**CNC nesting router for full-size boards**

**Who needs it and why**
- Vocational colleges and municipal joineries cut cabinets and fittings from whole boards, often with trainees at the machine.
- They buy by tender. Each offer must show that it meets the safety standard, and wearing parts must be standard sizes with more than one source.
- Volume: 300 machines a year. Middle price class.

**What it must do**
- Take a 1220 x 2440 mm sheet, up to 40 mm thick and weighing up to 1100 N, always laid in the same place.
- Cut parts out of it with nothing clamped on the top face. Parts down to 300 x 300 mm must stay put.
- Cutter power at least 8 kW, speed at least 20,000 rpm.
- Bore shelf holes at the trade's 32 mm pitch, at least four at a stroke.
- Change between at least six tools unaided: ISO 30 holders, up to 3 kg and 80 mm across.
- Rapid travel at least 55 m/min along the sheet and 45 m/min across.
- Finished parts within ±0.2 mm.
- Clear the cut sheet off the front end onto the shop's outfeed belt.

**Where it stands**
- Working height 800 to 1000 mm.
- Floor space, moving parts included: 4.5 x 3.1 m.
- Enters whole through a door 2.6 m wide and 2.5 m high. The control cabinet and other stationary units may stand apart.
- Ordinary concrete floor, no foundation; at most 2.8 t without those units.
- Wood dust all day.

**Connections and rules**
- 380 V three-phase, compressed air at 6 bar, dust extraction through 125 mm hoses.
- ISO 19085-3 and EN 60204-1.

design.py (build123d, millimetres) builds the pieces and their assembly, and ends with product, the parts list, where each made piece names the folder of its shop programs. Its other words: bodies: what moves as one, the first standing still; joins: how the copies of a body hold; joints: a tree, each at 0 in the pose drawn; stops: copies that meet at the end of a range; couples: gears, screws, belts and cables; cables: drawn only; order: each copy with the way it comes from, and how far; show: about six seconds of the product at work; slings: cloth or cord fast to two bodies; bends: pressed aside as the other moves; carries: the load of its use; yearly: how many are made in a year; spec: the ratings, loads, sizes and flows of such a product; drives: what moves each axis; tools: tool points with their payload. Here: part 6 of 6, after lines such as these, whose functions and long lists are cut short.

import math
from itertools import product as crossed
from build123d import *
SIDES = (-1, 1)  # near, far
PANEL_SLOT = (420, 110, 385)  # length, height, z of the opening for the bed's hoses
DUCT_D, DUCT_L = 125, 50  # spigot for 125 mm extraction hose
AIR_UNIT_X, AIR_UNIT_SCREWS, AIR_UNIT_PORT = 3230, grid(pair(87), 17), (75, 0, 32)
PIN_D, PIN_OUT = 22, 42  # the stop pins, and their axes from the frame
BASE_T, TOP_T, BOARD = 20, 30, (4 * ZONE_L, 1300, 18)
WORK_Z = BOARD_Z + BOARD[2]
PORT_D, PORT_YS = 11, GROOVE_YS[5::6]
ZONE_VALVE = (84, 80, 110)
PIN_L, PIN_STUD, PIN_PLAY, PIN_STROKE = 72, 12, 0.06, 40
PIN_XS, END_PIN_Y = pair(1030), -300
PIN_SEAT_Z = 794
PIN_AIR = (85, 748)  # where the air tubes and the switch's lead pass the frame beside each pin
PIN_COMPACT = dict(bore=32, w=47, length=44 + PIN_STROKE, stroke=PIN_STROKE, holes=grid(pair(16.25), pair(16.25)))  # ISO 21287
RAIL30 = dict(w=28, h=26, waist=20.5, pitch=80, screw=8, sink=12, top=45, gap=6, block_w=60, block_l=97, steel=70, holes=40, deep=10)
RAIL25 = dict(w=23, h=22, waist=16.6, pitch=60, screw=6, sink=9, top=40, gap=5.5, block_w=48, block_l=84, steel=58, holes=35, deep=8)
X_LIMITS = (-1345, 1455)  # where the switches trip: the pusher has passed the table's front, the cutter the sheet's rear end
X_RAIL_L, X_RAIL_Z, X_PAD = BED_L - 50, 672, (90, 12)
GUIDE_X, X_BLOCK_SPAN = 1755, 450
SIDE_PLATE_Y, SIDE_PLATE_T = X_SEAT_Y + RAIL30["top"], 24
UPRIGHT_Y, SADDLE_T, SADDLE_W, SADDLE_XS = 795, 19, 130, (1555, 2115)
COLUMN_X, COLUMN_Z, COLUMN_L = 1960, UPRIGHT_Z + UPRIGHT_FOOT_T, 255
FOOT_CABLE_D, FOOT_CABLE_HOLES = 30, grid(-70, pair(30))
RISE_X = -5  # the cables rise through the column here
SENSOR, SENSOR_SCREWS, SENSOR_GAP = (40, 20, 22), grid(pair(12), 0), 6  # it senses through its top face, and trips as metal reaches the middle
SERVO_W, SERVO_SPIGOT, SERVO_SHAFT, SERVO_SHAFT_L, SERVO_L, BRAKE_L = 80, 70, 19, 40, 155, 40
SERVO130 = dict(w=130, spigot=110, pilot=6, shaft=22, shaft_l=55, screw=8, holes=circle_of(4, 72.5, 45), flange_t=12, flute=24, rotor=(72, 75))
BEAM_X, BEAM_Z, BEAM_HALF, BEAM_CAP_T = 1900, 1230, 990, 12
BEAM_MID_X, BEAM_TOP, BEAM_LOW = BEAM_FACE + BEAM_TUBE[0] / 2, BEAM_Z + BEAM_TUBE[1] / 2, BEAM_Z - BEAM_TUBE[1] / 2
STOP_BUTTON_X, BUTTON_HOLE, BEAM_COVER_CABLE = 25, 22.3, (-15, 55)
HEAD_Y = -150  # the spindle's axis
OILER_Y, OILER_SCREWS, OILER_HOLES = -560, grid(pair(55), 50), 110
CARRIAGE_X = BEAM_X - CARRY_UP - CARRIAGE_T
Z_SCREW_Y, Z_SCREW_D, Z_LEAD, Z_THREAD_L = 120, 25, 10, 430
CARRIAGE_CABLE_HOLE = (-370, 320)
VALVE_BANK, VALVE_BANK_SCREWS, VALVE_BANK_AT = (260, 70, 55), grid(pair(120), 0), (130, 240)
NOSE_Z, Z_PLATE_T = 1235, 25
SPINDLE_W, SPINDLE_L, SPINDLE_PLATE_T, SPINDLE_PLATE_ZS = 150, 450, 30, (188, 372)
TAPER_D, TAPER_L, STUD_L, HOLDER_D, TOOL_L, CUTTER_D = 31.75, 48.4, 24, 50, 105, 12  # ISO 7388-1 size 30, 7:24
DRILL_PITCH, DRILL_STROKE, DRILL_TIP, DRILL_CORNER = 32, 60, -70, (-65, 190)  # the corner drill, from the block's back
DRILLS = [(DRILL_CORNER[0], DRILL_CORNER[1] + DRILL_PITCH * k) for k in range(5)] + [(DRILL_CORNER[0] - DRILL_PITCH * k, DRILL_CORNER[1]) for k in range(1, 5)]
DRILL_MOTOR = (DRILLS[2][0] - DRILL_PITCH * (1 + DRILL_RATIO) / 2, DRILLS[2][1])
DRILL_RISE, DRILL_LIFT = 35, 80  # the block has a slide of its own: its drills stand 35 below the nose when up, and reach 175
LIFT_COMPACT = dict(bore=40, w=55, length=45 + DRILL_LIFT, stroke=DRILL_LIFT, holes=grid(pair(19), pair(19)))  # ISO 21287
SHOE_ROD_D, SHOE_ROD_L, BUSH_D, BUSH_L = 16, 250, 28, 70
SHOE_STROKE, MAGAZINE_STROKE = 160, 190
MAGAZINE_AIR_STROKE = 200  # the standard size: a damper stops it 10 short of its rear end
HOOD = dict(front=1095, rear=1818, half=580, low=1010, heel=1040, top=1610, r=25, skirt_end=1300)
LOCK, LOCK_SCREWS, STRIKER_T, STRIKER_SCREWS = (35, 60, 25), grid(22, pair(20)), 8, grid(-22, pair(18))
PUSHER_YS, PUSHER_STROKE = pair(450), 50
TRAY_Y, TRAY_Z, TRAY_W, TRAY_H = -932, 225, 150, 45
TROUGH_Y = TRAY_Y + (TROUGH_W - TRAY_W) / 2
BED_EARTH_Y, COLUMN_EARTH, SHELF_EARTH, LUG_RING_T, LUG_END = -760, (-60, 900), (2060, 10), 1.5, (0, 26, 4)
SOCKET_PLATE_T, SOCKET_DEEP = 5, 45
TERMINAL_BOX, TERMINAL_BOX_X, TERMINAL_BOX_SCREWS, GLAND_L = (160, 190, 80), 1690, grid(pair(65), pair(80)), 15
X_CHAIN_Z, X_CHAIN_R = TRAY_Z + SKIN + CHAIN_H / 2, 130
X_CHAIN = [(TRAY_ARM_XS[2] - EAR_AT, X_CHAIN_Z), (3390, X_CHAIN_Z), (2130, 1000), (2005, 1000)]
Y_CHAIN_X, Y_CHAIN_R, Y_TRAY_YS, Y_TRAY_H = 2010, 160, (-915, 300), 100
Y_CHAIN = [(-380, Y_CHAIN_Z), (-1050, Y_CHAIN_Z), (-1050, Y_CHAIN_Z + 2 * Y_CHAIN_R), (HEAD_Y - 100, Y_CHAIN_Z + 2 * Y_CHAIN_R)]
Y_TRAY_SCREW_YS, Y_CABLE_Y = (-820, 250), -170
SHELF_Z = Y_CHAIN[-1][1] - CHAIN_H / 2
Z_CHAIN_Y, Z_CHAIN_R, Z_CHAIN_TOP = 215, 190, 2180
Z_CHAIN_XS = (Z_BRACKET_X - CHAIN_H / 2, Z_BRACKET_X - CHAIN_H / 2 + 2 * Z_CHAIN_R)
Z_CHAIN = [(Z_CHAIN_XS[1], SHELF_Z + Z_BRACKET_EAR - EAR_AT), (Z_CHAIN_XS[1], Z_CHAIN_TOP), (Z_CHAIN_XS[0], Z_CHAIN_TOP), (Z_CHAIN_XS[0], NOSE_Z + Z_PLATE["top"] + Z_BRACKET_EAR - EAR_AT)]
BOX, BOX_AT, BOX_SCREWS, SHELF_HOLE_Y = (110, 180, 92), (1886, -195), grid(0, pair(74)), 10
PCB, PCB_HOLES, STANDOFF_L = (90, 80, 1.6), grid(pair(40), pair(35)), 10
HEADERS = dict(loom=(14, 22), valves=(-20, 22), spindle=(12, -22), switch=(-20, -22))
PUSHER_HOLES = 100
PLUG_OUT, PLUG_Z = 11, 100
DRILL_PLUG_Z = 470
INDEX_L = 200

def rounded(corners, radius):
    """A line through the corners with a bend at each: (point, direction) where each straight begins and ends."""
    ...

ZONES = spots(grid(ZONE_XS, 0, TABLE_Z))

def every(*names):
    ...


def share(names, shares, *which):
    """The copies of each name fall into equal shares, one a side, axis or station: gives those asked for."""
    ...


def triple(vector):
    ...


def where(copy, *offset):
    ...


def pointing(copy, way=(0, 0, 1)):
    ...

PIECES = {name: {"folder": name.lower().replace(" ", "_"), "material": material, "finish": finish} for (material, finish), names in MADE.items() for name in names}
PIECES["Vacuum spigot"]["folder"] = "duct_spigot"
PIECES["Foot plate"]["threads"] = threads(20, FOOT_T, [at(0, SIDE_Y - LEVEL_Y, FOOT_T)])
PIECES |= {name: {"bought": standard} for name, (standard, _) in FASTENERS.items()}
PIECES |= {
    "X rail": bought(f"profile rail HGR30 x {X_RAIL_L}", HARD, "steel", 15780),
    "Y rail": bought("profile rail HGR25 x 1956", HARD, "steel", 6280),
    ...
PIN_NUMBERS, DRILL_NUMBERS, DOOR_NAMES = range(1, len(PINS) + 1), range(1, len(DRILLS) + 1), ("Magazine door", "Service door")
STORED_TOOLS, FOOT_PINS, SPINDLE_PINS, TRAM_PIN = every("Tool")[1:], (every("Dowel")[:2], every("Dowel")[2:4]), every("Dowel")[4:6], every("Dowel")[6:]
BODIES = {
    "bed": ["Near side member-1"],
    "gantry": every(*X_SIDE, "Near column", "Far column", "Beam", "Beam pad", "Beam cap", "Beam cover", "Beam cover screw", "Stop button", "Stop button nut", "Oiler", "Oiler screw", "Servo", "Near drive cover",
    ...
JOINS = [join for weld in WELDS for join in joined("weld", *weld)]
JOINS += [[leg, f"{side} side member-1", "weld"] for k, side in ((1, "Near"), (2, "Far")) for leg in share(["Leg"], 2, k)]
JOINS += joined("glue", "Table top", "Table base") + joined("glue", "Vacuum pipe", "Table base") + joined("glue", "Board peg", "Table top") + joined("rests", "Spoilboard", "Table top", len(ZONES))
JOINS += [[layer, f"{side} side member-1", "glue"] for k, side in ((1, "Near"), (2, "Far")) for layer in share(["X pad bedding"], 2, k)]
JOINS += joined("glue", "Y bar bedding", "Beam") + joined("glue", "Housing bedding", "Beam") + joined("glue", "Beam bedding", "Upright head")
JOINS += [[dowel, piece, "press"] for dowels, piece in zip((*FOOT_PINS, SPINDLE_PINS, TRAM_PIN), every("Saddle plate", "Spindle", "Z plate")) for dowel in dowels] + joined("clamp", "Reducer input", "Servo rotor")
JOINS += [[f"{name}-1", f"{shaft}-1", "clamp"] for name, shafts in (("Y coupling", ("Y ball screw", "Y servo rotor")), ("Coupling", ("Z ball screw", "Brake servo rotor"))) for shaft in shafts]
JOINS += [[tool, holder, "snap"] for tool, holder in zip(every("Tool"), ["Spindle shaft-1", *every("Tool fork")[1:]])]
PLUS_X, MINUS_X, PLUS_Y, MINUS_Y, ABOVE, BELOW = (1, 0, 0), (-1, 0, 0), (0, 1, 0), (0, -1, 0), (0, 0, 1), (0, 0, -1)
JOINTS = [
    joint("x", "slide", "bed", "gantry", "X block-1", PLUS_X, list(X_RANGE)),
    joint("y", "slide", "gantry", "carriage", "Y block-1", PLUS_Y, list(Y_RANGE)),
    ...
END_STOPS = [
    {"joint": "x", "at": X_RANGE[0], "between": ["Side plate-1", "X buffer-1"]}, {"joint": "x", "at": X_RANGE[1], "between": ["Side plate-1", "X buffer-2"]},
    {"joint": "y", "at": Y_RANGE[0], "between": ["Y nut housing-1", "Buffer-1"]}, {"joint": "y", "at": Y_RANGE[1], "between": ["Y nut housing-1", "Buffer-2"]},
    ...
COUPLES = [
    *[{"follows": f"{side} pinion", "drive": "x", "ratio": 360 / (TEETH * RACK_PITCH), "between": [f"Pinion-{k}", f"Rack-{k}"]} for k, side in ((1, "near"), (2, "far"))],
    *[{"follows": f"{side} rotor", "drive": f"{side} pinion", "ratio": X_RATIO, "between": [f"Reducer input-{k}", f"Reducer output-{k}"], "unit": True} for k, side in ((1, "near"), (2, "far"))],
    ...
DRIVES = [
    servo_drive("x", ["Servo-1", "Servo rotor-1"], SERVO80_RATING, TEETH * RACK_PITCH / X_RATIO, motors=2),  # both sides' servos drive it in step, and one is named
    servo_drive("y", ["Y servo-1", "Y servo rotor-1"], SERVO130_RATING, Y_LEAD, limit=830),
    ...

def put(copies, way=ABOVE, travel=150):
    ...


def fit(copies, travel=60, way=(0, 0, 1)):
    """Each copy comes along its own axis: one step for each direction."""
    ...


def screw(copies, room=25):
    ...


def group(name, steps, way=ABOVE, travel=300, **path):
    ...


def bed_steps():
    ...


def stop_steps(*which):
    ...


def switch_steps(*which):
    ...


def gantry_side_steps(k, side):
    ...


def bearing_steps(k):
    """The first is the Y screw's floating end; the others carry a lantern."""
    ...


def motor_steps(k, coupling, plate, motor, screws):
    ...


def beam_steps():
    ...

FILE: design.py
def head_steps():
    ball_screw = put(every("Z ball screw", "Z ball nut")) + put(every("Z nut housing"), BELOW, Z_THREAD_L) + screw(every("Z nut screw")) + bearing_steps(3)
    arms = put(every("Shoe guide arm", "Shoe cylinder arm"), MINUS_X) + screw(every("Shoe arm screw")) + put(every("Ball bush"), BELOW) + screw(every("Bush screw"))
    spindle = put(every("Spindle", "Spindle shaft")) + put(SPINDLE_PINS, PLUS_X, 40) + put(every("Spindle plate"), PLUS_X) + screw(every("Spindle screw")) + arms
    spindle += put(every("Nose collar"), BELOW) + screw(every("Collar screw"))
    lift = put(every("Lift bracket")) + put(every("Lift cylinder", "Lift cylinder rod")) + screw(every("Lift cylinder screw"))
    shoe = put(every("Dust shoe")) + put(["Duct spigot-4"]) + put(every("Brush"), BELOW) + screw(every("Brush screw")) + put(every("Shoe rod")) + screw(every("Shoe rod screw"))
    slide = put(every("Magazine slide")) + put(every("Magazine arm"), MINUS_X) + put(every("Magazine rib"), MINUS_X) + put(every("Magazine lug"))
    disc = put(every("Tool disc")) + put(every("Tool fork")) + fit(every("Fork washer"), 20) + screw(every("Fork screw")) + [step for tool in STORED_TOOLS for step in fit([tool], way=PLUS_X)]
    steps = group("carriage", put(every("Carriage")) + switch_steps(4, 5), MINUS_X) + screw(every("Y block screw")) + screw(every("Y housing screw")) + fit(every("Z rail bar")) + fit(every("Z rail")) + screw(every("Z rail screw"))
    steps += switch_steps(6, 7) + put(every("Z block"), travel=600) + stop_steps(3, 4) + group("z screw", ball_screw, MINUS_X) + screw(share(["Housing screw"], 3, 3))
    steps += motor_steps(2, "Coupling", "Motor plate", "Brake servo", share(["Servo screw"], 3, 3))
    steps += fit(["Valve bank-2"]) + screw(share(["Valve bank screw"], 2, 2)) + fit(every("Magazine rail")) + screw(every("Magazine rail screw")) + put(every("Magazine block"), MINUS_Y, 200)
    steps += group("magazine cylinder", put(every("Cylinder block")) + fit(every("Round cylinder", "Round cylinder rod"), way=BELOW) + put(["Rod nut-3"], PLUS_Y) + put(every("Magazine damper"), PLUS_Y), MINUS_X) + screw(every("Cylinder block screw"))
    steps += group("magazine slide", slide, path=[[0, 30, 0], [-200, 0, 0]]) + screw(every("Magazine block screw")) + put(["Rod nut-4"], PLUS_Y, 20)
    steps += put(every("Index motor", "Index flange")) + screw(every("Index motor screw")) + put(every("Disc hub"), BELOW) + screw(every("Hub screw"), 80)
    steps += group("disc", disc, BELOW, 140) + screw(every("Disc screw"))
    steps += put(every("Z plate"), MINUS_X) + screw(every("Z block screw")) + screw(every("Z housing screw")) + put(TRAM_PIN, MINUS_X, 40)
    steps += group("spindle", spindle, MINUS_X, 500) + screw(every("Spindle plate screw")) + put(every("Tram block"), MINUS_X) + screw(every("Tram block screw")) + screw(every("Tram screw"))
    steps += fit(every("Drill rail")) + screw(every("Drill rail screw")) + put(every("Drill guide"), travel=300) + put(every("Drill slide"), MINUS_X) + screw(every("Drill guide screw"))
    steps += group("drill lift", lift, travel=100) + screw(every("Lift bracket screw"))
    steps += put(every("Drill block", "Drill rotor", "Drill spindle", "Drill piston"), MINUS_X, 400) + screw(every("Drill block screw"))
    steps += put(every("Shoe cylinder", "Shoe cylinder rod"), travel=400) + put(["Rod nut-1"], BELOW, 30)
    return steps + group("shoe", shoe, BELOW, SHOE_ROD_L) + put(["Rod nut-2"], BELOW, 250) + put(["Tool-1"], BELOW, 100)


def hood_steps():
    steps = put(every("Hood")) + put(every("Hood roof")) + put(every("Hood back"), PLUS_X)
    for k, name in enumerate(DOOR_NAMES, 1):
        hinges = every("Hinge pin leaf")[2 * k - 2:2 * k], every("Hinge door leaf")[2 * k - 2:2 * k]
        steps += group(name.lower(), put(every(name)) + [step for leaves in zip(*hinges) for step in fit(leaves)], pointing(f"{name}-1"), 100)
    steps += fit(every("Lock striker"), 40, BELOW) + screw(every("Striker screw")) + fit(every("Guard lock"), 60, BELOW) + screw(every("Lock screw"))
    steps += put(every("Window"), PLUS_X) + screw(every("Window screw")) + fit(every("Window washer"), 20) + fit(every("Hood bumper")) + screw(every("Bumper screw")) + fit(every("Hood nut"), 20)
    steps += put(every("Skirt"), BELOW, 60) + fit(every("Front skirt bar", "Side skirt bar"))
    way_out = [[0, 0, 257], [-80, 0, 0], [0, 0, 943]]  # the near lock passes in front of the magazine's cylinder
    return group("hood", steps + screw(every("Skirt screw")), path=way_out) + screw(every("Hood screw"))


def closing_steps():
    steps = put(every("Y chain tray")) + screw(every("Y tray screw")) + put(every("Y chain")) + screw(share(["Chain screw"], 6, 3))
    steps += put(every("Chain shelf"), PLUS_X) + group("hose bracket", put(every("Hose bracket")) + fit(["Duct spigot-3", "Duct spigot-5"])) + screw(every("Shelf screw")) + screw(share(["Chain screw"], 6, 4))
    steps += put(every("Z chain bracket")) + screw(every("Z bracket screw")) + put(every("Z chain"), travel=300) + screw(share(["Chain screw"], 6, 5, 6))
    steps += put(every("Standoff")) + put(every("Head board")) + screw(every("Board screw")) + put(every("Cover spacer")) + put(every("Board cover"))
    steps += put(every("Board grommet"), travel=20) + screw(every("Board cover screw"))
    for k, side in ((1, "Near"), (2, "Far")):
        cover = put([f"{side} drive cover-1"]) + put([f"Cover floor-{k}"], BELOW) + fit([f"Left cover end-{k}"], way=MINUS_X) + fit([f"Right cover end-{k}"], way=PLUS_X) + put([f"Cover grommet-{k}"], travel=20)
        steps += group(f"{side} cover", cover, pointing(f"Reducer-{k}"), 400)
    steps += screw(every("Drive cover screw")) + put(every("X chain bracket"), MINUS_Y) + screw(every("X bracket screw")) + [{"put": every("X chain"), "path": [[0, 0, 10], [300, 0, 0], [0, 0, 100]]}] + screw(share(["Chain screw"], 6, 1, 2))
    return steps + fit(every("Earth lug"), 30) + screw(every("Earth screw")) + fit(every("X stop block")) + screw(every("X stop screw")) + fit(every("X buffer"), 30)


# Cables and hoses
def laid(body, corners, radius):
    return [(body, point, way) for point, way in rounded(corners, radius)]


def between_bodies(first, second, corners, radius):
    """A run in a cable carrier: its first bend, which has a mark in its middle, stays with the first body."""
    marks = rounded(corners, radius)
    (start, before), (_, after) = marks[1:3]
    inward = (after - before * after.dot(before)).normalized()
    marks.insert(2, (start + (inward - (after - before).normalized()) * radius, (before + after).normalized()))
    return [(first if k < 4 else second, point, way) for k, (point, way) in enumerate(marks)]


def in_lane(marks, out, angle):
    """The loom's line, shifted to one cable's place in the bundle."""
    side, before, lane = Vector(PLUS_Y).rotate(Axis((0, 0, 0), marks[0][2]), angle) * out, marks[0][2], []
    for body, point, way in marks:
        if before.get_angle(way) > 0.1:
            side = side.rotate(Axis((0, 0, 0), before.cross(way)), before.get_angle(way))
        lane.append((body, point + side, before := way))
    return lane


def onward(marks, ahead, corners, radius, body=None):
    """Goes straight on, then through the corners."""
    last, point, way = marks[-1]
    return marks + laid(body or last, [point, point + way * ahead, *corners], radius)[1:]


def mark(body, point, way):
    return [(body, Vector(*point), Vector(*way).normalized())]


def cable(d, marks, finish="black rubber"):
    kept = [marks[0], *[b for a, b in zip(marks, marks[1:]) if (b[1] - a[1]).length > 1]]
    return {"d": d, "finish": finish, "through": [[body, triple(point), triple(way)] for body, point, way in kept]}


RISE = COLUMN_X + RISE_X
ENTRY_X = TERMINAL_BOX_X + TERMINAL_BOX[0] / 2 + GLAND_L
LOOM_Z, SHELF_LOOM_Z, AIR = BEAM_Z - 20, Y_CHAIN[-1][1], "#2a7fd0 plastic"
EARTH, OIL = "#8fb520 plastic", "#d9d2b8 plastic"
IN_X_CHAIN = between_bodies("bed", "gantry", [(ENTRY_X + 115, TRAY_Y, X_CHAIN_Z), *[(x, TRAY_Y, z) for x, z in X_CHAIN[1:]]], X_CHAIN_R)
TO_COLUMN = onward(IN_X_CHAIN, X_CHAIN[-1][0] - RISE, [(RISE, -UPRIGHT_Y - 50, X_CHAIN[-1][1])], 50)
TO_BEAM = onward(TO_COLUMN, 50, [(RISE, -UPRIGHT_Y, BEAM_LOW + 20)], 50)
IN_BEAM = onward(TO_BEAM, LOOM_Z - BEAM_LOW - 20, [(RISE, -UPRIGHT_Y + 100, LOOM_Z)], 60)
TO_HEAD = onward(IN_BEAM, 100, [(Y_CHAIN_X, -400, LOOM_Z), (Y_CHAIN_X, Y_CABLE_Y, LOOM_Z), (Y_CHAIN_X, Y_CABLE_Y, BEAM_TOP + 60), (Y_CHAIN_X, Y_CABLE_Y - 60, BEAM_TOP + 60)], 55)
TO_HEAD += between_bodies("gantry", "carriage", [(Y_CHAIN_X, y, z) for y, z in Y_CHAIN], Y_CHAIN_R)
SHELF_HOLE = Vector(BOX_AT[0], HEAD_Y + SHELF_HOLE_Y, SHELF_Z)
TERMINALS, LOOP_Z = Vector(BOX_AT[0], HEAD_Y + BOX_AT[1], SHELF_Z + STANDOFF_L + 10), 2010
CARRIAGE_HOLE = Vector(CARRIAGE_X, HEAD_Y + CARRIAGE_CABLE_HOLE[0], BEAM_Z + CARRIAGE_CABLE_HOLE[1])
UNDER_Y, UNDER_Z = -470, 550  # the way along the bed, under its cross members


def spot(copy, *offset):
    return Vector(where(copy, *offset))


def from_box(loom, out=0, angle=0):
    """From the terminal box's entry frame into the loom."""
    lane = Vector(PLUS_Y).rotate(Axis.X, angle) * out
    return mark("bed", (ENTRY_X, TRAY_Y + 1.8 * lane.Y, X_CHAIN_Z + 9 + lane.Z), PLUS_X) + in_lane(loom, out, angle)


def trunk(name, d):
    """From a socket's backshell to its own gland on the terminal box."""
    back = spot(f"{name}-1", 0, 0, -SOCKET_DEEP)
    return cable(d, laid("bed", [back, (TERMINAL_BOX_X - TERMINAL_BOX[0] / 2 - GLAND_L, back.Y, back.Z)], 0))


def to_x_servo(k):
    """Down through the upright's foot and the cover to the plug."""
    side, plug = SIDES[k - 1], spot(f"Servo-{k}", SERVO_W / 2 + PLUG_OUT, 0, PLUG_Z)
    x, y = COLUMN_X + FOOT_CABLE_HOLES[1][0], side * (UPRIGHT_Y + FOOT_CABLE_HOLES[1][1])
    return laid("gantry", [(x, y, COLUMN_Z), (x, y, plug.Z + 35), (plug.X, side * 900, plug.Z), plug], 40)


def to_x_switch(k):
    """Down through the upright's foot to the rear switch."""
    switch, x = spot(f"Home switch-{k}", 0, SENSOR[1] / 2, 11), COLUMN_X + FOOT_CABLE_HOLES[0][0]
    return [(x, switch.Y, 880), (x, switch.Y, 700), switch + (0, 0, 25), switch]


def over_z_chain(lane, ahead, corners, radius, layer=0):
    """Along the shelf, up into the carrier, and from its end to the slide."""
    y, (front, rear) = HEAD_Y + Z_CHAIN_Y + lane, Z_CHAIN_XS
    arch = [(x + (layer if x == rear else -layer), y, z + layer * (z == Z_CHAIN_TOP)) for x, z in Z_CHAIN]
    run = mark("carriage", (rear + layer, y - 42, SHELF_LOOM_Z - 2), PLUS_Y) + between_bodies("carriage", "slide", arch, Z_CHAIN_R + layer)
    return onward(run, ahead, corners, radius) if corners else run


def loop_from_board(header, x, y, reach, corners, radius=100):
    """From a plug on the board out of its cover, over in a loop and down again."""
    start = TERMINALS + (x, y, 66)
    marks = mark("carriage", TERMINALS + HEADERS[header], ABOVE) + laid("carriage", [start, (start.X, start.Y, LOOP_Z + 2 * x), (start.X, reach, LOOP_Z + 2 * x), (start.X, reach, SHELF_Z + 100)], radius)
    return onward(marks, marks[-1][1].Z - corners[0], corners[1:], 28)


def backward(marks):
    return [(body, point, -way) for body, point, way in marks[::-1]]


def bank_port(k, along):
    """On the valve terminal's lower face at the bed, or its upper face on the head."""
    return spot(f"Valve bank-{k}", along, VALVE_BANK[1] / 2 * SIDES[k - 1], 16)


def from_bed_bank(d, along, corners, finish="black rubber", drop=UNDER_Z):
    port = bank_port(1, along)
    return cable(d, laid("bed", [port, (port.X, port.Y, drop), *corners(port)], 3.2 * d), finish)


def through_panel(along, rise, end):
    """From the bed's valve terminal, through the panel's slot and in an arch down into the trough."""
    port, y, z = bank_port(1, along), -850 - along / 5, PANEL_SLOT[2] + along / 4
    return laid("bed", [port, (port.X, port.Y, z), (port.X, y, z), (rise, y, 430), (rise, y, TRAY_Z + 45), (end, y, TRAY_Z + 45)], 60)


def into_loom(along, rise, loom, out, angle):
    """An air line from the bed's valve terminal turns round in the trough and joins the loom."""
    return through_panel(along, rise, ENTRY_X + 65) + mark("bed", (ENTRY_X + 25, TRAY_Y + 40, TRAY_Z + 55), MINUS_Y) + in_lane(loom, out, angle)


def pusher_tubes(way, angle):
    """One line lowers both cylinders, the other lifts them; each has a tee in the beam."""
    drop = lambda y: [(BEAM_MID_X, y + way * PUSHER_HOLES, BEAM_LOW + 70), (BEAM_MID_X, y + way * PUSHER_HOLES, BEAM_LOW - 45 - 20 * way), (BEAM_MID_X, y + way * 60, BEAM_LOW - 45 - 20 * way)]
    loom = into_loom(60 + 20 * way, 1945 + 15 * way, IN_BEAM, 21.5, angle)
    tee = Vector(drop(PUSHER_YS[0])[0]) - (0, 0, 25)
    return [cable(6, onward(loom, 40, drop(PUSHER_YS[0]), 20), AIR), cable(6, laid("gantry", [tee, tee + (0, 60, 0), *drop(PUSHER_YS[1])], 20), AIR)]


def to_pin(k, d, up, aside, end, finish):
    """Through the frame beside the pin's bracket."""
    along = -math.copysign(PIN_AIR[0] + aside, (*PIN_XS, END_PIN_Y)[k - 1])
    hole, inward = spot(f"Pin bracket-{k}", along, 0, PIN_AIR[1] - PIN_SEAT_Z + up), Vector(pointing(f"Pin bracket-{k}", PLUS_Y))
    inside, z = hole + inward * ((165 if k < 3 else 270) + up), UNDER_Z - 10 * k
    outside, end = hole - inward * (PIN_OUT - end[1]), spot(f"Pin cylinder-{k}", math.copysign(end[0], along), *end[1:])
    return from_bed_bank(d, 12 * k - 20 + up, lambda port: [(port.X, UNDER_Y + 30 + up, z), (inside.X, inside.Y, z), inside, outside, end], finish, z)


def pin_lines(k):
    """A tube to each port, and the reed switches' lead."""
    half, length = PIN_COMPACT["w"] / 2, PIN_COMPACT["length"]
    return [*[to_pin(k, 6, 3.5 * way, 0, (half, 0, 32 * way - length / 2), AIR) for way in SIDES], to_pin(k, 4, 0, 5, (3, -half - 2.5, 18 - length), "black rubber")]


def from_oiler(lane, corners):
    outlet, y = spot("Oiler-1", 45, lane, 40), OILER_Y + OILER_HOLES
    return laid("gantry", [outlet, (outlet.X, y, outlet.Z), (BEAM_MID_X + 40, y, outlet.Z), *corners], 14)


def oil_to_side(side):
    """Along the beam and down the column to the rear block."""
    x, y, z = COLUMN_X + FOOT_CABLE_HOLES[0][0] + 8, side * (SIDE_PLATE_Y - 10), X_RAIL_Z + 18
    column = [(RISE, side * UPRIGHT_Y, height) for height in (BEAM_Z + 30, 1000)]
    return cable(4, from_oiler(5 * side, [*column, (x, y, 880), (x, y, z), (GUIDE_X + (X_BLOCK_SPAN - RAIL30["block_l"]) / 2, y, z)]), OIL)


def zone_lead(k):
    coil = spot(f"Zone valve-{k}", 0, -ZONE_VALVE[1] / 2 - 50, 45)
    return from_bed_bank(6, -20 - 10 * k, lambda port: [(port.X, UNDER_Y + 60 + 10 * k, UNDER_Z + 15), (coil.X, UNDER_Y + 60 + 10 * k, UNDER_Z + 15), (coil.X, coil.Y - 60, coil.Z), coil], drop=UNDER_Z + 15)


def to_magazine(d, along, lane, end, finish=AIR):
    """From the head's valve terminal through the carriage to the magazine's cylinder."""
    port, end, hole = bank_port(2, along), spot("Round cylinder-1", *end), CARRIAGE_HOLE + (0, *lane)
    return cable(d, laid("carriage", [port, (port.X, port.Y, hole.Z), (port.X + 20, hole.Y, hole.Z), (end.X, hole.Y, hole.Z), (end.X, end.Y, hole.Z), end], 3 * d), finish)


def to_slide(d, along, lane, ahead, corners, layer=0):
    """From the head's valve terminal up through the shelf to the slide."""
    port, hole = bank_port(2, along), SHELF_HOLE + (lane / 3, 8 + layer / 3, -5)
    return mark("carriage", port, ABOVE) + laid("carriage", [hole - (0, 0, 10), hole + (0, 0, 35), hole + (0, 45, 35)], 3 * d) + over_z_chain(lane, ahead, corners, 3.2 * d, layer)


def to_lift(d, along, lane, end, finish=AIR):
    """Out of the carrier's outer layer, and round to the drill slide's cylinder."""
    x, z = Z_CHAIN_XS[0] - 14, Z_CHAIN[-1][1] - 45
    return cable(d, to_slide(d, along, lane, 45, [(x, end.Y, z), *([(x, end.Y, end.Z)] if abs(end.Z - z) > 1 else []), end], 14), finish)


def to_drill_motor():
    """From its tie at the carrier's end in a slack loop, which opens as the drill block is lowered."""
    run = over_z_chain(DRILL_PLUG.Y - HEAD_Y - Z_CHAIN_Y, Z_CHAIN[-1][1] - DRILL_LOOP[0].Z, [*DRILL_LOOP, DRILL_PLUG], DRILL_LOOP_R)
    return run[:-1] + mark("drill slide", DRILL_PLUG, BELOW)


def y_switch_lead(k, along):
    """Down the carriage's back, past the upper rail."""
    port, switch = spot("Valve bank-2", along, -VALVE_BANK[1] / 2, 16), spot(f"Home switch-{k}", 0, SENSOR[1] / 2, 8)
    return cable(5, laid("carriage", [port, port - (0, 0, 20), above(switch, port.Z - 60), switch], 16))


def down_to_lock(k):
    """Along the carriage's back and down behind the hood."""
    lock = spot(f"Guard lock-{k}", 7, -SIDES[k - 1] * LOCK[1] / 2, -16)
    x, z = CARRIAGE_X + 5.5, HOOD["top"] + 30
    under = [(x, lock.Y, lock.Z + 20), lock + (0, 0, 20)] if k == 2 else []
    return [(SHELF_HOLE.X, lock.Y, z), (x, lock.Y, z), *under, lock]


SPINDLE_PLUG, SPINDLE_TOP = spot("Spindle-1", -25, 40, SPINDLE_L), spot("Spindle-1", 0, 0, SPINDLE_L - 10)
DRILL_PLUG = spot("Drill block-1", DRILL_MOTOR[0] - 27, DRILL_MOTOR[1] - 32, DRILL_PLUG_Z)
DRILL_PORT, SHOE_PORT = spot("Drill block-1", DRILLS[-1][0] - 25, DRILLS[-1][1], 100), spot("Shoe cylinder-1", -15, 0, -55 - SHOE_STROKE)
SHOE_LIFT, SHOE_REED, LUGS = spot("Shoe cylinder-1", -15, 0, -8), spot("Shoe cylinder-1", 18, 0, -43 - SHOE_STROKE), [spot(lug, *LUG_END) for lug in every("Earth lug")]
LIFT_PORTS = [spot("Lift cylinder-1", -LIFT_COMPACT["w"] / 2, 0, z) for z in (-10, 10 - LIFT_COMPACT["length"])]
LIFT_REED, PUSHER_REED = spot("Lift cylinder-1", -3, -LIFT_COMPACT["w"] / 2 - 2.5, -10), spot("Pusher cylinder-1", 26.5, 3, -25)
Y_PLUG, Z_PLUG = spot("Y servo-1", SERVO130["w"] / 2 + PLUG_OUT, 0, PLUG_Z + 28), spot("Brake servo-1", SERVO_W / 2 + PLUG_OUT, 0, PLUG_Z + 28)
COVER_HOLE, INDEX_PLUG = spot("Beam cover-2", *BEAM_COVER_CABLE, 0), spot("Index motor-1", 0, 0, INDEX_L)
BUTTON_BACKS = [spot(button, 0, 0, -47) for button in every("Stop button")]
X_SWITCH_ENDS = [spot(f"Home switch-{k}", way * SENSOR[0] / 2, 0, 11) for k, way in zip((1, 2), SIDES)]
Z_SWITCH, *Z_SWITCH_ENDS = [spot(f"Home switch-{k}", way * SENSOR[0] / 2, 0, 11) for k, way in ((7, -1), (7, 1), (6, -1))]
PROBE_PLUG, OILER_PLUG, AIR_OUTLET = spot("Tool probe-1", 14, 0, 30), spot("Oiler-1", -45, 0, 40), spot("Air unit-1", *AIR_UNIT_PORT)
AIR_COIL = spot("Air unit-1", 65, 50, AIR_UNIT_PORT[2])
Y_NIPPLE, BED_EARTH = spot("Y block-2", 0, RAIL25["block_w"] / 2, 22), Vector(ENTRY_X, TROUGH_Y + 35, TRAY_Z + 55)
above = lambda point, z: (point.X, point.Y, z)
DRILL_LOOP, DRILL_LOOP_R = [DRILL_PLUG + corner for corner in ((-50, -70, 25), (-50, -70, 105), (0, 0, 105))], 38
PURGE_PORT = SPINDLE_TOP + (-40, 0, 0)

# Electrics. The cabinet stands apart; it takes 380 V three-phase through a main switch and 40 A fuses, and has a breaker for each rail. Its cables end at three sockets of three sizes,
#   each wired to a terminal rail of its own in the shut box in the trough. Air has its own inlet, at the service unit under the bed's rear end.
#   Spindle socket, 380 V: the 11 kW inverter (25 A) feeds the spindle (18 A, 4 x 4 mm2) and watches its thermistor; a contactor behind a motor-protection switch set to 3.8 A feeds the drill motor (4 x 1.5 mm2).
#   Servo socket, 220 V: three 1 kW drives (6 A, 18 A peak), one of 1.5 kW (7.5 A, 22 A peak) and one of 200 W (1.6 A) feed the X, Z, Y and disc motors, and guard them against overload: 20 poles, and 2 for
#     the Z brake (24 V, 0.5 A), which its drive switches. From the box each motor has one hybrid cable with 4 x 1.5 mm2 and its encoder's screened pairs.
#   Signal socket, 24 V from a 10 A supply: five encoders (20 poles), field bus (4), both channels of stop buttons and guard locks (10), X switches (3), dump valve and pressure switch (3), oiler (1) and supply (4).
#   The bed's valve terminal works pins, pusher and the four zone valves (0.5 A each), and reads the probe and the pins' reed switches. The head board fuses the head's terminal, the spindle's fan and its
#     sensors, and passes on the Z switches. The head's terminal works tool release, drills, drill lift, shoe and magazine, and reads the Y switches and the reed switches of lift, shoe and magazine.
#   Each air axis reports both its ends on one twin lead, the pusher through the box. The control moves no axis, and frees no tool, unless they stand where the step needs them and the air has 5 bar.
#   Each axis has a limit switch before each buffer. Each side of the gantry homes on a switch of its own, which squares it; the absolute encoders keep that, and the disc's place, while the power is off.
#   The fourth core of each motor's cable earths its housing. Bed, gantry and head each have a 10 mm2 earth wire from the box's earth bar to a lug on bare metal.
#   The two stop buttons, the two guard locks and the site's fence or light barrier lie in series in both channels of a timed safety relay (stop category 1). The drives brake the axes into their resistors
#     within 0.4 s and the inverter brakes the spindle within 8 s; then the relay takes their torque off and opens the contactors. The Z drive drops its brake as soon as it stands, and holds
#     the slide for 0.2 s more, until the brake grips; only then does the relay cut off drive and brake. The relay vents the air at once through the dump valve,
#     and piloted check valves keep drill slide, shoe and pusher where they are. The doors stay locked until the spindle stands.
CABLES = [
    trunk("Signal socket", 24), trunk("Servo socket", 22), trunk("Spindle socket", 20),
    cable(13, from_box(TO_HEAD) + over_z_chain(-12, 50, [above(SPINDLE_PLUG, Z_CHAIN[-1][1] - 50), SPINDLE_PLUG], 40)),  # spindle
    cable(9, from_box(TO_HEAD, 15, 0) + to_drill_motor()),  # drill motor
    cable(11, onward(from_box(TO_COLUMN, 15, 180), 40, [(RISE - 15, -UPRIGHT_Y - 10, 950)], 35) + to_x_servo(1)),
    cable(11, onward(from_box(IN_BEAM, 15, 135), 60, [(RISE, -500, LOOM_Z - 40), (RISE, UPRIGHT_Y, LOOM_Z - 40), (RISE, UPRIGHT_Y, 1000)], 60) + to_x_servo(2)),
    cable(11, onward(from_box(IN_BEAM, 15, 225), 60, [(RISE, -400, COVER_HOLE.Z), (RISE, 600, COVER_HOLE.Z), COVER_HOLE - (0, 120, 0), (COVER_HOLE.X, Y_PLUG.Y + 45, COVER_HOLE.Z), Y_PLUG + (0, 45, 0), Y_PLUG], 36)),
    cable(11, onward(from_box(TO_HEAD, 15, 45), 190, [(Y_CHAIN_X, HEAD_Y + 100, 1850), (Y_CHAIN_X - 120, Z_PLUG.Y, LOOP_Z), above(Z_PLUG, LOOP_Z), Z_PLUG], 45)),
    cable(8, onward(from_box(TO_HEAD, 15, 90), 100, [above(SHELF_HOLE + (8, -8, 0), SHELF_LOOM_Z + 10), above(SHELF_HOLE + (8, -8, 0), CARRIAGE_HOLE.Z + 10), (SHELF_HOLE.X + 8, CARRIAGE_HOLE.Y, CARRIAGE_HOLE.Z + 10),
                                                     CARRIAGE_HOLE + (-90, 0, 10), CARRIAGE_HOLE + (-150, 230, 10), CARRIAGE_HOLE + (-300, 230, 10), CARRIAGE_HOLE + (-300, 150, 10)], 26) + mark("magazine", INDEX_PLUG, BELOW)),  # disc motor
    cable(9, from_box(TO_HEAD, 15, 270) + backward(loop_from_board("loom", 9, 5, HEAD_Y + 90, [SHELF_LOOM_Z, (SHELF_HOLE.X + 45, HEAD_Y + 25, SHELF_LOOM_Z)]))),  # 24 V and bus to the board
    cable(7, loop_from_board("valves", -4, 9, HEAD_Y + 85, [1745, above(SHELF_HOLE - (4, 12, 0), 1745), above(SHELF_HOLE - (4, 12, 0), 1610), above(bank_port(2, 0), 1560), bank_port(2, 0)], 85)),  # board to valve terminal
    cable(6, loop_from_board("spindle", 2, -10, HEAD_Y + 76, [SHELF_LOOM_Z, (SHELF_HOLE.X + 14, HEAD_Y + 104, SHELF_LOOM_Z)]) + over_z_chain(-31, 25, [above(SPINDLE_TOP + (-25, 0, 0), Z_CHAIN[-1][1] - 25), SPINDLE_TOP + (-25, 0, 0)], 20)),  # spindle fan and sensors
    cable(5, loop_from_board("switch", -10, -5, HEAD_Y - 100, [1750, (Z_SWITCH.X, HEAD_Y - 100, 1750), above(Z_SWITCH, 1750), Z_SWITCH], 42)),
    cable(5, laid("carriage", Z_SWITCH_ENDS, 0)),
    y_switch_lead(4, -100),
    y_switch_lead(5, 10),
    cable(6, onward(from_box(TO_BEAM, 21.5, 22.5), BEAM_Z - BEAM_LOW - 20, [BUTTON_BACKS[0] + (0, 60, 0), BUTTON_BACKS[0]], 20)),
    cable(6, laid("gantry", [BUTTON_BACKS[0] + (5, 0, 0), BUTTON_BACKS[0] + (5, 40, 0), BUTTON_BACKS[0] + (40, 120, 0), BUTTON_BACKS[1] + (40, -120, 0), BUTTON_BACKS[1] + (0, -40, 0), BUTTON_BACKS[1]], 30)),
    cable(5, onward(from_box(TO_HEAD, 24, 0), 95, [above(SHELF_HOLE + (0, -18, 0), SHELF_LOOM_Z), above(SHELF_HOLE + (0, -18, 0), HOOD["top"] + 30), *down_to_lock(1)], 16)),
    cable(5, laid("carriage", [*[Vector(*point) + (0, 6, 0) for point in down_to_lock(1)[::-1]], *down_to_lock(2)], 16)),
    cable(5, onward(from_box(TO_COLUMN, 21.5, 157.5), 70, to_x_switch(2), 20)),
    cable(5, laid("gantry", [X_SWITCH_ENDS[0], X_SWITCH_ENDS[0] + (70, 0, 0), X_SWITCH_ENDS[0] + (110, 0, 16), X_SWITCH_ENDS[1] + (-70, 0, 16), X_SWITCH_ENDS[1] - (30, 0, 0), X_SWITCH_ENDS[1]], 20)),
    cable(5, onward(from_box(IN_BEAM, 21.5, 202.5), 60, [(RISE - 12, -500, LOOM_Z - 40), (RISE - 12, UPRIGHT_Y, LOOM_Z - 40), (RISE - 12, UPRIGHT_Y, 1000), *to_x_switch(3)], 20)),
    cable(4, onward(from_box(IN_BEAM, 24, 180), 40, [*[(BEAM_MID_X + 5.5, PUSHER_YS[0] + PUSHER_HOLES, z) for z in (BEAM_LOW + 70, PUSHER_REED.Z)], PUSHER_REED + (0, 67, 0), PUSHER_REED], 13)),
    cable(5, onward(from_box(TO_BEAM, 21.5, 337.5), 60, [(BEAM_MID_X + 40, OILER_Y - OILER_HOLES, BEAM_Z), (OILER_PLUG.X, OILER_Y - OILER_HOLES, BEAM_Z), OILER_PLUG], 20)),
    cable(20, through_panel(-100, 1860, ENTRY_X)),  # 24 V and bus to the bed, with the air unit's cores
    from_bed_bank(5, 90, lambda port: [(port.X, UNDER_Y - 8, UNDER_Z + 20), (AIR_OUTLET.X - 90, UNDER_Y - 8, UNDER_Z + 20), AIR_COIL - (100, 0, 0), AIR_COIL], drop=UNDER_Z + 20),  # dump valve and pressure switch

    from_bed_bank(12, 103, lambda port: [(port.X + 90, UNDER_Y - 15, UNDER_Z - 5), (AIR_OUTLET.X - 60, UNDER_Y - 15, UNDER_Z - 5), AIR_OUTLET - (60, 0, 0), AIR_OUTLET], AIR, UNDER_Z - 5),  # air to the bed's terminal
    cable(10, onward(into_loom(-78, 2020, TO_HEAD, 15, 315), 120, [above(SHELF_HOLE + (-6, 0, 0), SHELF_LOOM_Z + 5), above(SHELF_HOLE + (-6, 0, 0), 1600), above(bank_port(2, -100), 1550), bank_port(2, -100)], 30), AIR),  # and on to the head's
    cable(18, through_panel(-78, 2020, ENTRY_X + 65)),  # its sleeve, as far as the trough
    from_bed_bank(5, 25, lambda port: [(port.X, UNDER_Y, UNDER_Z + 25), (3160, UNDER_Y, UNDER_Z + 25), (3160, -UNDER_Y, UNDER_Z + 25), (3160, -UNDER_Y, PROBE_PLUG.Z), (3160, PROBE_PLUG.Y, PROBE_PLUG.Z), PROBE_PLUG], drop=UNDER_Z + 22),
    *[zone_lead(k) for k in range(1, len(ZONES) + 1)],
    *[line for k in PIN_NUMBERS for line in pin_lines(k)],
    *pusher_tubes(-1, 67.5),
    *pusher_tubes(1, 112.5),
    to_magazine(6, -85, (16, -5), (0, -15, -8)),
    to_magazine(6, -100, (-16, -5), (0, -15, -55 - MAGAZINE_AIR_STROKE)),
    to_magazine(4, -70, (0, -14), (16.5, -3, -32), "black rubber"),
    cable(10, to_slide(10, -60, 26, 60, [above(DRILL_PORT + (-50, 50, 0), z) for z in (Z_CHAIN[-1][1] - 60, DRILL_PORT.Z + 300)])
          + laid("drill slide", [DRILL_PORT + (-50, 0, 100), DRILL_PORT - (50, 0, 0), DRILL_PORT], 32), AIR),
    cable(6, to_slide(6, -45, -2, 40, [(SHOE_PORT.X - 30, SHOE_PORT.Y, Z_CHAIN[-1][1] - 40), SHOE_PORT - (30, 0, 0), SHOE_PORT]), AIR),  # shoe down
    cable(6, to_slide(6, -15, 16, 25, [above(SHOE_LIFT + (-30, 12, 0), Z_CHAIN[-1][1] - 25), SHOE_LIFT + (-30, 12, 0), SHOE_LIFT]), AIR),  # shoe up
    cable(4, to_slide(4, 15, -30, 30, [above(SHOE_REED, Z_CHAIN[-1][1] - 30), SHOE_REED], 14)),
    cable(6, to_slide(6, -30, -23, 20, [above(SPINDLE_TOP + (-10, 0, 0), Z_CHAIN[-1][1] - 20), SPINDLE_TOP + (-10, 0, 0)]), AIR),  # tool release
    to_lift(6, 30, 10, LIFT_PORTS[0]),
    to_lift(6, 45, 20, LIFT_PORTS[1]),
    to_lift(4, 60, 30, LIFT_REED, "black rubber"),
    # Dust hose: polyurethane on a wire helix, which closes like a bellows. It lies 685 long with Z and the shoe up and 1125 with both down, and is cut to 1200 drawn out
    cable(DUCT_D + 10, mark("shoe", spot("Duct spigot-4", 0, 0, DUCT_L), ABOVE) + mark("carriage", spot("Duct spigot-3", 0, 0, DUCT_L), PLUS_X), "#c9a983 plastic"),
    cable(6, laid("bed", [BED_EARTH, BED_EARTH + (30, 0, 0), BED_EARTH + (30, 0, 65), (1700, BED_EARTH_Y, 345), LUGS[0] - (74, 0, 0), LUGS[0]], 20), EARTH),
    cable(6, onward(from_box(IN_X_CHAIN, 30, 180), 30, [LUGS[1] + (0, -30, 75), LUGS[1] + (0, 0, 35), LUGS[1]], 18), EARTH),
    cable(6, onward(from_box(TO_HEAD, 23.5, 315), 20, [LUGS[2] - (0, 25, 0), LUGS[2]], 18), EARTH),
    # Oil goes to each side and to the head; the metering tees from there to the other blocks and the nuts are not drawn
    *[oil_to_side(side) for side in SIDES],
    cable(4, onward(from_oiler(0, [(BEAM_MID_X + 30, OILER_Y + 2 * OILER_HOLES, BEAM_Z)]) + in_lane(TO_HEAD, 21.5, 225)[len(IN_BEAM) + 4:], 70,
                    [above(SHELF_HOLE - (8, 10, 0), SHELF_LOOM_Z + 10), above(SHELF_HOLE - (8, 10, 0), 1540), above(Y_NIPPLE, 1420), Y_NIPPLE], 14), OIL),
    cable(6, to_slide(6, 75, -20, 34, [above(PURGE_PORT, Z_CHAIN[-1][1] - 34), PURGE_PORT], 14), AIR),  # purge air for the spindle's labyrinth: always on, from a regulator on the head's terminal
]

product = {
    "name": "CNC nesting router, 1220 x 2440",
    "yearly": 300,
    "pieces": PIECES,
    "bodies": BODIES,
    "joins": JOINS,
    "joints": JOINTS,
    "stops": END_STOPS,
    "couples": COUPLES,
    "drives": DRIVES,
    "tools": [{"on": "Tool-1", "at": where("Tool-1", 0, 0, -TOOL_L), "payload_kg": 3}],
    "slings": [["X chain-1", "bed", "gantry"], ["Y chain-1", "gantry", "carriage"], ["Z chain-1", "carriage", "slide"]],
    "bends": [["Skirt-1", copy] for copy in every("Spoilboard", "Table top")],  # the long strips drag over the table
    "cables": CABLES,
    "order": bed_steps() + gantry_side_steps(1, "Near") + gantry_side_steps(2, "Far") + beam_steps() + head_steps() + hood_steps() + closing_steps(),
    "carries": [{"on": ["Spoilboard-1"], "newtons": 1100}],
    "show": [
        {"move": {"x": -850, "y": -470, "disc": 90, **{f"pin {k}": PIN_STROKE for k in PIN_NUMBERS[1:]}}, "seconds": 1},
        {"move": {"z": WORK_Z + DRILL_LIFT + DRILL_STROKE - DRILL_TIP - DRILL_RISE - NOSE_Z + 0.5, "drill lift": DRILL_LIFT, "drill motor": 720,
                  **{f"drill feed {k}": DRILL_STROKE for k in DRILL_NUMBERS}, **{f"pin {k}": 0 for k in PIN_NUMBERS}}, "seconds": 0.7},
        {"move": {"spindle": 360, "shoe": SHOE_STROKE, "drill lift": 0, **{f"drill feed {k}": 0 for k in DRILL_NUMBERS}}, "seconds": 0.7},
        {"move": {"z": WORK_Z + TOOL_L - NOSE_Z + 0.5, "spindle": 720}, "seconds": 0.3},
        {"move": {"x": X_LIMITS[1] - 10, "spindle": 4320}, "seconds": 2.2, "steady": True},
        {"move": {"y": 0, "spindle": 5400}, "seconds": 0.7},
        {"move": {"z": 0, "shoe": 0, "pusher": PUSHER_STROKE}, "seconds": 0.8},
        {"move": {"x": 0}, "seconds": 1.4},
        {"move": {"pusher": 0}, "seconds": 0.3},
    ],
    "spec": {
        "grams": 2500000,
        "flows": [{"of": "air", "bar": 0.8, "in": where("Table top-1", 0, PORT_YS[0], TOP_T / 2), "out": where("Vacuum spigot-1", 0, 0, DUCT_L / 2), "bore": PORT_D - 1}],
    },
}
